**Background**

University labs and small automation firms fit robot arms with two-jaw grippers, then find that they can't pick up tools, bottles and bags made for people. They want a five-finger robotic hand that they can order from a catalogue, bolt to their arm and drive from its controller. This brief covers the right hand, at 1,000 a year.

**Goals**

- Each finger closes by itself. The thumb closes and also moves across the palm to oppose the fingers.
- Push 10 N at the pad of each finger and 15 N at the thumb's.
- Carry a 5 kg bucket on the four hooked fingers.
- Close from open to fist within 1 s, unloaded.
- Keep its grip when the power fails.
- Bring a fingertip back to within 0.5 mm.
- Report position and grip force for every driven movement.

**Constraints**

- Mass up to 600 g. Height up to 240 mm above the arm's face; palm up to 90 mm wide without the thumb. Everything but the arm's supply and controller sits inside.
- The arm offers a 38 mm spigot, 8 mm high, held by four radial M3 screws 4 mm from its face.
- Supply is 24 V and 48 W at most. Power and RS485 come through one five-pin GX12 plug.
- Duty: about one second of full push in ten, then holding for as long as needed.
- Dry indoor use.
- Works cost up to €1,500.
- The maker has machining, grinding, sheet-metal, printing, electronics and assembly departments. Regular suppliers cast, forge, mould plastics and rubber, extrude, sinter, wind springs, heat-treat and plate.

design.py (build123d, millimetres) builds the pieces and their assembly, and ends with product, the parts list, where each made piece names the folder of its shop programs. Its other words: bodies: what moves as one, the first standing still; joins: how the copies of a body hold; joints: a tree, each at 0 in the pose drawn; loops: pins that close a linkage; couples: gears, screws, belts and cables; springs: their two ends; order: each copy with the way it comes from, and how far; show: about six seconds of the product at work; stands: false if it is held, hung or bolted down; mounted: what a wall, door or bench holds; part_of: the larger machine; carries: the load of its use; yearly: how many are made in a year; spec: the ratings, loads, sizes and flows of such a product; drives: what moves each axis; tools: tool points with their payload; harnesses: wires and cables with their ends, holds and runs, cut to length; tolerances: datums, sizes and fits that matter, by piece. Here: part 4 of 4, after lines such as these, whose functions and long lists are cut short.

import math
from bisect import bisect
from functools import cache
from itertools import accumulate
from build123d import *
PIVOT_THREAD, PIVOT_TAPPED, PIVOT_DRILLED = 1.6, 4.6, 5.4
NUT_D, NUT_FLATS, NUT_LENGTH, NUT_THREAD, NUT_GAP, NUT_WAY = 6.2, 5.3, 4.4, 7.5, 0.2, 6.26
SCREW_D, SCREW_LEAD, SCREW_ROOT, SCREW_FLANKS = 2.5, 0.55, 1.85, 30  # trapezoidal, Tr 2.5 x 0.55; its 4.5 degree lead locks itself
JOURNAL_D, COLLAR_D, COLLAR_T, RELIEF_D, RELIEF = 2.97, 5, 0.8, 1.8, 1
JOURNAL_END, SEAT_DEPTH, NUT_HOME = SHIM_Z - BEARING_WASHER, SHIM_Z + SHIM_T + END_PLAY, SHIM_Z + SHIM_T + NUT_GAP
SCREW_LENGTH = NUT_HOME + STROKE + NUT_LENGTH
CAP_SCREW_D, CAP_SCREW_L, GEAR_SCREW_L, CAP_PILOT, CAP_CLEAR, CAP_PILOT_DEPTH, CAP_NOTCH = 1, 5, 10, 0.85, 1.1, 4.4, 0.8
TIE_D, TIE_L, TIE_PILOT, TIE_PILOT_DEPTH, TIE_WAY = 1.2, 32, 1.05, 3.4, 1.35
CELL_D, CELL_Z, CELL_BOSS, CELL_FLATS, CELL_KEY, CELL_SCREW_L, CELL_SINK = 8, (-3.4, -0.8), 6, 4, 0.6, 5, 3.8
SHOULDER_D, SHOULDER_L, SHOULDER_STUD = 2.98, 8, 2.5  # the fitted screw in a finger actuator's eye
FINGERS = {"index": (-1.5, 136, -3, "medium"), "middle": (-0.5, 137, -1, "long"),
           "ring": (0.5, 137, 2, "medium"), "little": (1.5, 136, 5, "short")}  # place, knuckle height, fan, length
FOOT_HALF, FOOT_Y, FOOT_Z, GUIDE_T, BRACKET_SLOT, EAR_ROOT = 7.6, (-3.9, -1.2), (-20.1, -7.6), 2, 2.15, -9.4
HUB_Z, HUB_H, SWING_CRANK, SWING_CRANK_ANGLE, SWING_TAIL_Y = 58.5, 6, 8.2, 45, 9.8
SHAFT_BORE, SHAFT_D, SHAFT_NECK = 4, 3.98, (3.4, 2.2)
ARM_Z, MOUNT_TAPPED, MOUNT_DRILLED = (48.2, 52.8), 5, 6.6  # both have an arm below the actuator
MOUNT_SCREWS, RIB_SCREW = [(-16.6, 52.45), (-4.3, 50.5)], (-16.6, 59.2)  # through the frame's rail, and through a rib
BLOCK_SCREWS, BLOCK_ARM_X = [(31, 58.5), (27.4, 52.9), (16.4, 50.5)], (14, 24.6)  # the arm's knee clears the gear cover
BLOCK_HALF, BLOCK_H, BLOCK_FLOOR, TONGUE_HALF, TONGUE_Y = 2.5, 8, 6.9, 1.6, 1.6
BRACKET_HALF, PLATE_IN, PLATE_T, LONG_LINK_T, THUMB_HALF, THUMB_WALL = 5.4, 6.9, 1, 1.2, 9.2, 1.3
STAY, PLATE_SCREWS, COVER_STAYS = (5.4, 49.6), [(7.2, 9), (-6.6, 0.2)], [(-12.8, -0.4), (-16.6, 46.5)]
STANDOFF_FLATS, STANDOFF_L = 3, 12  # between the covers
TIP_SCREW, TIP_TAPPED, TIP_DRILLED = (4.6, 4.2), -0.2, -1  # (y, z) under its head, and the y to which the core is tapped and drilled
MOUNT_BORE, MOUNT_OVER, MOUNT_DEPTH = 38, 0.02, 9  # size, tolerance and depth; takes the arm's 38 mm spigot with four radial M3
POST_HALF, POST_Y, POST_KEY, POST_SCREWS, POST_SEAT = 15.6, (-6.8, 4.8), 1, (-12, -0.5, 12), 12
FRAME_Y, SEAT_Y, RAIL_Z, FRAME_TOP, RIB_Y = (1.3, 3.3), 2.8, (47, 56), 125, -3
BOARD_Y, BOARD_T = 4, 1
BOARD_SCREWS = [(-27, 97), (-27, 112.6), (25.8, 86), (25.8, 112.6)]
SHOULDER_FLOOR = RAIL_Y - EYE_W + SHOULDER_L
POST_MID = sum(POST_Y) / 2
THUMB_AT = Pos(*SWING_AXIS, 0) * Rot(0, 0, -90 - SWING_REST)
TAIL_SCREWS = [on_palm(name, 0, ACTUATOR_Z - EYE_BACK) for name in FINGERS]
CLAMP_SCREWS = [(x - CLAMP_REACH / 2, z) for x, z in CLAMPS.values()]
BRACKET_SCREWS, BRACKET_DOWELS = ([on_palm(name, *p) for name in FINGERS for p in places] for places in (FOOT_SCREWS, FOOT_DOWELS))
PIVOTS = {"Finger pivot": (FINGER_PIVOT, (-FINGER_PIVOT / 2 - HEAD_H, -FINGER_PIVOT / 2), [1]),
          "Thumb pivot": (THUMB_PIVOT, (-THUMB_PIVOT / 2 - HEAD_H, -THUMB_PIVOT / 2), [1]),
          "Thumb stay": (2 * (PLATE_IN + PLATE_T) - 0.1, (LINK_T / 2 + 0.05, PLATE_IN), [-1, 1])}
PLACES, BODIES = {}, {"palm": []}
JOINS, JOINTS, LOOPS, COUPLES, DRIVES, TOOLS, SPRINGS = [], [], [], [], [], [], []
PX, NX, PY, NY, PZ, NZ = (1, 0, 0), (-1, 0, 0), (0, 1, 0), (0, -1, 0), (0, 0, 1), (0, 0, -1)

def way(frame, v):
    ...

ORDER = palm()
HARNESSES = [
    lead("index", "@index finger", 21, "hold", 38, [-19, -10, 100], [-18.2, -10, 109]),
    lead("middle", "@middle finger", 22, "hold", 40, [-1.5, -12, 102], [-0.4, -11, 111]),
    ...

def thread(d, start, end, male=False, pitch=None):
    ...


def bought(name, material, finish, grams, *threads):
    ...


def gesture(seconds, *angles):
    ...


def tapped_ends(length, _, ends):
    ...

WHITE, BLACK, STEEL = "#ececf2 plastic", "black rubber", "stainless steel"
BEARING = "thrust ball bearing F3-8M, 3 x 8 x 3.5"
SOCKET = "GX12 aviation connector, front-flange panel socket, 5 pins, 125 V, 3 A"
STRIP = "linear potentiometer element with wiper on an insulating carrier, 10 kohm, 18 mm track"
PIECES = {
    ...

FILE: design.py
    "Board pad": bought("insulating thermal gap pad, adhesive on both sides, 18 x 4", "silicone", "grey rubber", 0.1),
    "Screw bearing inner": bought(BEARING, "steel", "steel", 0.5), "Screw bearing outer": bought(BEARING, "steel", "steel", 0.33),
    **{name: bought(f"button load cell 500 N, safe to 1000 N, 1 kohm bridge, flatted boss tapped M2, {eye}", STEEL, STEEL, 1.6,
                    thread(2, (0, 0, CELL_KEY), (0, 0, CELL_Z[0] + 0.5)))
       for name, eye in (("Load cell", "3 mm eye across"), ("Swing load cell", "2 mm eye across"), ("Bend load cell", "2 mm eye in line"))},
    "Finger spring": bought("extension spring 0.4 x 2.8, music wire, 40 coils, legs 3.2 and 12, 31.2 free between the eyes' centres, 0.47 N/mm, initial tension 1.9 N",
                            "spring steel", "steel", 0.3),
    "Thumb end spring": bought("extension spring 0.5 x 3.6, music wire, 14 coils, legs 2.8 and 5, 14.8 free between hook and eye, 1.5 N/mm, initial tension 2.6 N",
                               "spring steel", "steel", 0.24),
    "Standoff": bought("hexagon standoff M1.6 x 12, 3 across flats, tapped through", "brass", "nickel", 0.6,
                       thread(PIVOT_THREAD, (0, 0, -STANDOFF_L / 2), (0, 0, STANDOFF_L / 2))),
    "Position strip": bought(STRIP, "FR4", "green plastic", 0.06), "Wiper carrier": bought(STRIP, "PBT-GF30", "black plastic", 0.013),
    "Wiper": bought(STRIP, "phosphor bronze", "bronze", 0.007) | {"flexible": True},
    "Thermistor": bought("NTC thermistor 10 kohm, B 3450, glass bead 0.8 x 3.2 with two leads", "glass", "black plastic", 0.005),
    "Bearing shim": bought("precision shim ring 3 x 8, chosen from 0.1 to 0.5 thick in steps of 0.02", STEEL, STEEL, 0.1),
    "Socket shell": bought(SOCKET, "brass", "nickel", 4.5, thread(12, (0, 0, 0), (0, 0, -5.5), True, 1)),
    "Socket insert": bought(SOCKET, "phenolic", "black plastic", 0.6), "Socket pins": bought(SOCKET, "brass", "nickel", 0.4),
    "Socket nut": bought("panel nut M12 x 1, 14 across flats", "brass", "nickel", 1, thread(12, (0, 0, 0), (0, 0, 2), pitch=1)),
    **{name: bought(f"wafer head screw M1.6 x {n}, cross recess, stainless, with locking patch", STEEL, STEEL, 0.1, thread(1.6, (0, 0, 0), (0, 0, -n), True))
       for name, n in (("Pivot screw", 4), ("Plate screw", 3))},
    **{name: bought(f"thread-forming screw M1 x {n}, cross recess", "steel", "blackened steel", 0.04, thread(1, (0, 0, 0), (0, 0, -n), True, -0.25))
       for name, n in (("Cap screw", CAP_SCREW_L), ("Gear cover screw", GEAR_SCREW_L))},
    "Cover screw": bought("thread-forming screw for plastics 1.4 x 4, cross recess", "steel", "nickel", 0.07, thread(1.4, (0, 0, 0), (0, 0, -4), True, -0.45)),
    "Tie screw": bought("thread-forming screw M1.2 x 32, cross recess", "steel", "blackened steel", 0.27, thread(TIE_D, (0, 0, 6 - TIE_L), (0, 0, -TIE_L), True, -0.25)),
    "Cell screw": bought("countersunk screw M2 x 5, cross recess, ISO 7046", "steel", "blackened steel", 0.13, thread(2, (0, 0, -1), (0, 0, -CELL_SCREW_L), True)),
    "Shoulder screw": bought("shoulder screw 3 x 8, M2 x 2.5, ground shoulder, class 12.9", "hardened steel", "blackened steel", 0.78,
                             thread(2, (0, 0, -SHOULDER_L), (0, 0, -SHOULDER_L - SHOULDER_STUD), True)),
    "Rod pin": bought("grooved pin 1.2 x 4.5, hardened steel", "hardened steel", "steel", 0.04),
    "Headed pin 2x8": bought("headed hinge pin 2 x 8, straight-knurled at the tip, hardened steel", "hardened steel", "steel", 0.24),
    **{f"Link pin 2x{n}": bought(f"hinge pin 2 x {n}, straight-knurled at one end, hardened steel", "hardened steel", "steel", n / 40) for n in (5, 8, 10)},
    "Shell screw": {"bought": "TAPPING 2.2x13"}, "Screw M3x40": {"bought": "ISO4762 M3x40"},
    **{f"Screw M2x{n}": {"bought": f"ISO4762 M2x{n}"} for n in (3, 6, 10, 12)},
    "Set screw": {"bought": "ISO4026 M2x4"}, "Dowel 2x6": {"bought": "ISO2338 2x6"},
}
THREADS = {
    "Palm frame": [*[thread(2, (x, SHOULDER_FLOOR, z), (x, FRAME_Y[1], z)) for x, z in TAIL_SCREWS],
                   *[thread(2, (x, FOOT_Y[1], z), (x, FRAME_Y[1], z)) for x, z in BRACKET_SCREWS],
                   *[thread(2, (x, FRAME_Y[0], z), (x, BOARD_Y, z)) for x, z in BOARD_SCREWS],
                   *[thread(PIVOT_THREAD, (x, RIB_Y, z), (x, FRAME_Y[1], z)) for x, z in CLAMP_SCREWS],
                   *[thread(3, (x, POST_MID, RAIL_Z[0]), (x, POST_MID, RAIL_Z[0] + 6)) for x in POST_SCREWS]],
    "Thumb mount": [thread(2, (x, SEAT_Y, z), (x, SEAT_Y + MOUNT_TAPPED, z)) for x, z in (*MOUNT_SCREWS, RIB_SCREW)],
    "Tail block": [thread(2, (x, SEAT_Y, z), (x, BLOCK_FLOOR, z)) for x, z in BLOCK_SCREWS[1:]]
                  + [thread(2, (x, TONGUE_Y, z), (x, BLOCK_FLOOR, z)) for x, z in BLOCK_SCREWS[:1]],
    "Thumb plate": [thread(PIVOT_THREAD, (*at, 0), (*at, PLATE_T)) for at in PLATE_SCREWS],
    "Thumb core": [thread(PIVOT_THREAD, (0, 2.8, TIP_SCREW[1]), (0, TIP_TAPPED, TIP_SCREW[1]))],
    "Swing bracket": [thread(2, (-BRACKET_HALF, 0, HUB_Z), (-SHAFT_BORE / 2, 0, HUB_Z))],
    **dict.fromkeys(("Lead screw", "Geared screw"), [thread(SCREW_D, (0, 0, JOURNAL_END + RELIEF), (0, 0, SCREW_LENGTH), True, SCREW_LEAD)]),
    "Push rod": [thread(SCREW_D, (0, 0, 0), (0, 0, NUT_THREAD), pitch=SCREW_LEAD)],
    **{name: tapped_ends(*sizes) for name, sizes in PIVOTS.items()},
}

product = {
    "name": "Five-finger robotic hand",
    "yearly": 1000,
    "pieces": {name: piece | ({"threads": THREADS[name]} if name in THREADS else {}) for name, piece in PIECES.items()},
    "bodies": BODIES, "joins": JOINS, "joints": JOINTS, "loops": LOOPS, "couples": COUPLES, "drives": DRIVES, "tools": TOOLS,
    "springs": SPRINGS,
    # Pivots, link pins, bearings, gears and lead screws go in with grease; screws in metal with threadlocker.
    # The motors and the keyed gears are set in a retaining compound that lets go when warm; it carries no thrust.
    "order": ORDER,
    "tolerances": {"Base ring": {"features": [{"at": [0, 0, MOUNT_DEPTH / 2], "d": MOUNT_BORE, "size": [0, MOUNT_OVER]}]}},
    "carries": [{"on": [f"Finger core-{k + 1}" for k in range(len(FINGERS))], "newtons": 49, "way": list(PZ)}],  # a 5 kg bucket
    # 24 V, 2 A: from the arm through the wrist socket and the inlet lead, which also carries RS485; both are good for 3 A, behind a resettable fuse.
    # 12 V, 5 A: the main board's converter, with a clamp; each actuator's lead has a resettable fuse that holds 1.1 A, and carries the serial bus.
    # 3.3 V, under 0.1 A: a regulator on each board, for its controller and sensors.
    # Each motor hangs on its servo board's bridge, which lets its current run on between pulses, brakes it, and is chopped by a comparator at 1.45 A.
    # A thermistor on the motor's can and a model of its winding end a push that lasts too long.
    # The motor's tabs, the thermistor, the position strip, the load cell's flex tail and the lead are soldered to that board before the case goes on.
    # No brake, fan or stop button: the lead screws lock themselves, and the arm's stop cuts the 24 V.
    "harnesses": HARNESSES,
    "show": [gesture(0.5, 0, 0, 0, 0, 0, -19),
             gesture(0.8, 25, 15, 8, 0, 64, -19), gesture(0.7, 39, 24, 12, 0, 64, -2),
             gesture(0.7, 0, 0, 0, 0, 0, -19), gesture(0.9, 85, 85, 85, 85, 0, -8),
             gesture(0.7, 0, 0, 85, 85, 0, -8), gesture(0.8, 0, 0, 85, 85, 74, 14), gesture(0.9, 0, 0, 0, 0, 0, 0)],
    "stands": False, "mounted": ["Base ring-1"], "part_of": "robot arm",
    "spec": {"grams": 540, "size": [None, None, 217.8], "volts": 24, "watts": 48,
             "loads": [*[{"on": tool["on"], "at": tool["at"], "newtons": 10, "way": list(NY)} for tool in TOOLS[:-1]],
                       {"on": TOOLS[-1]["on"], "at": TOOLS[-1]["at"], "newtons": 15, "way": way(THUMB_AT, NY)}]},
}
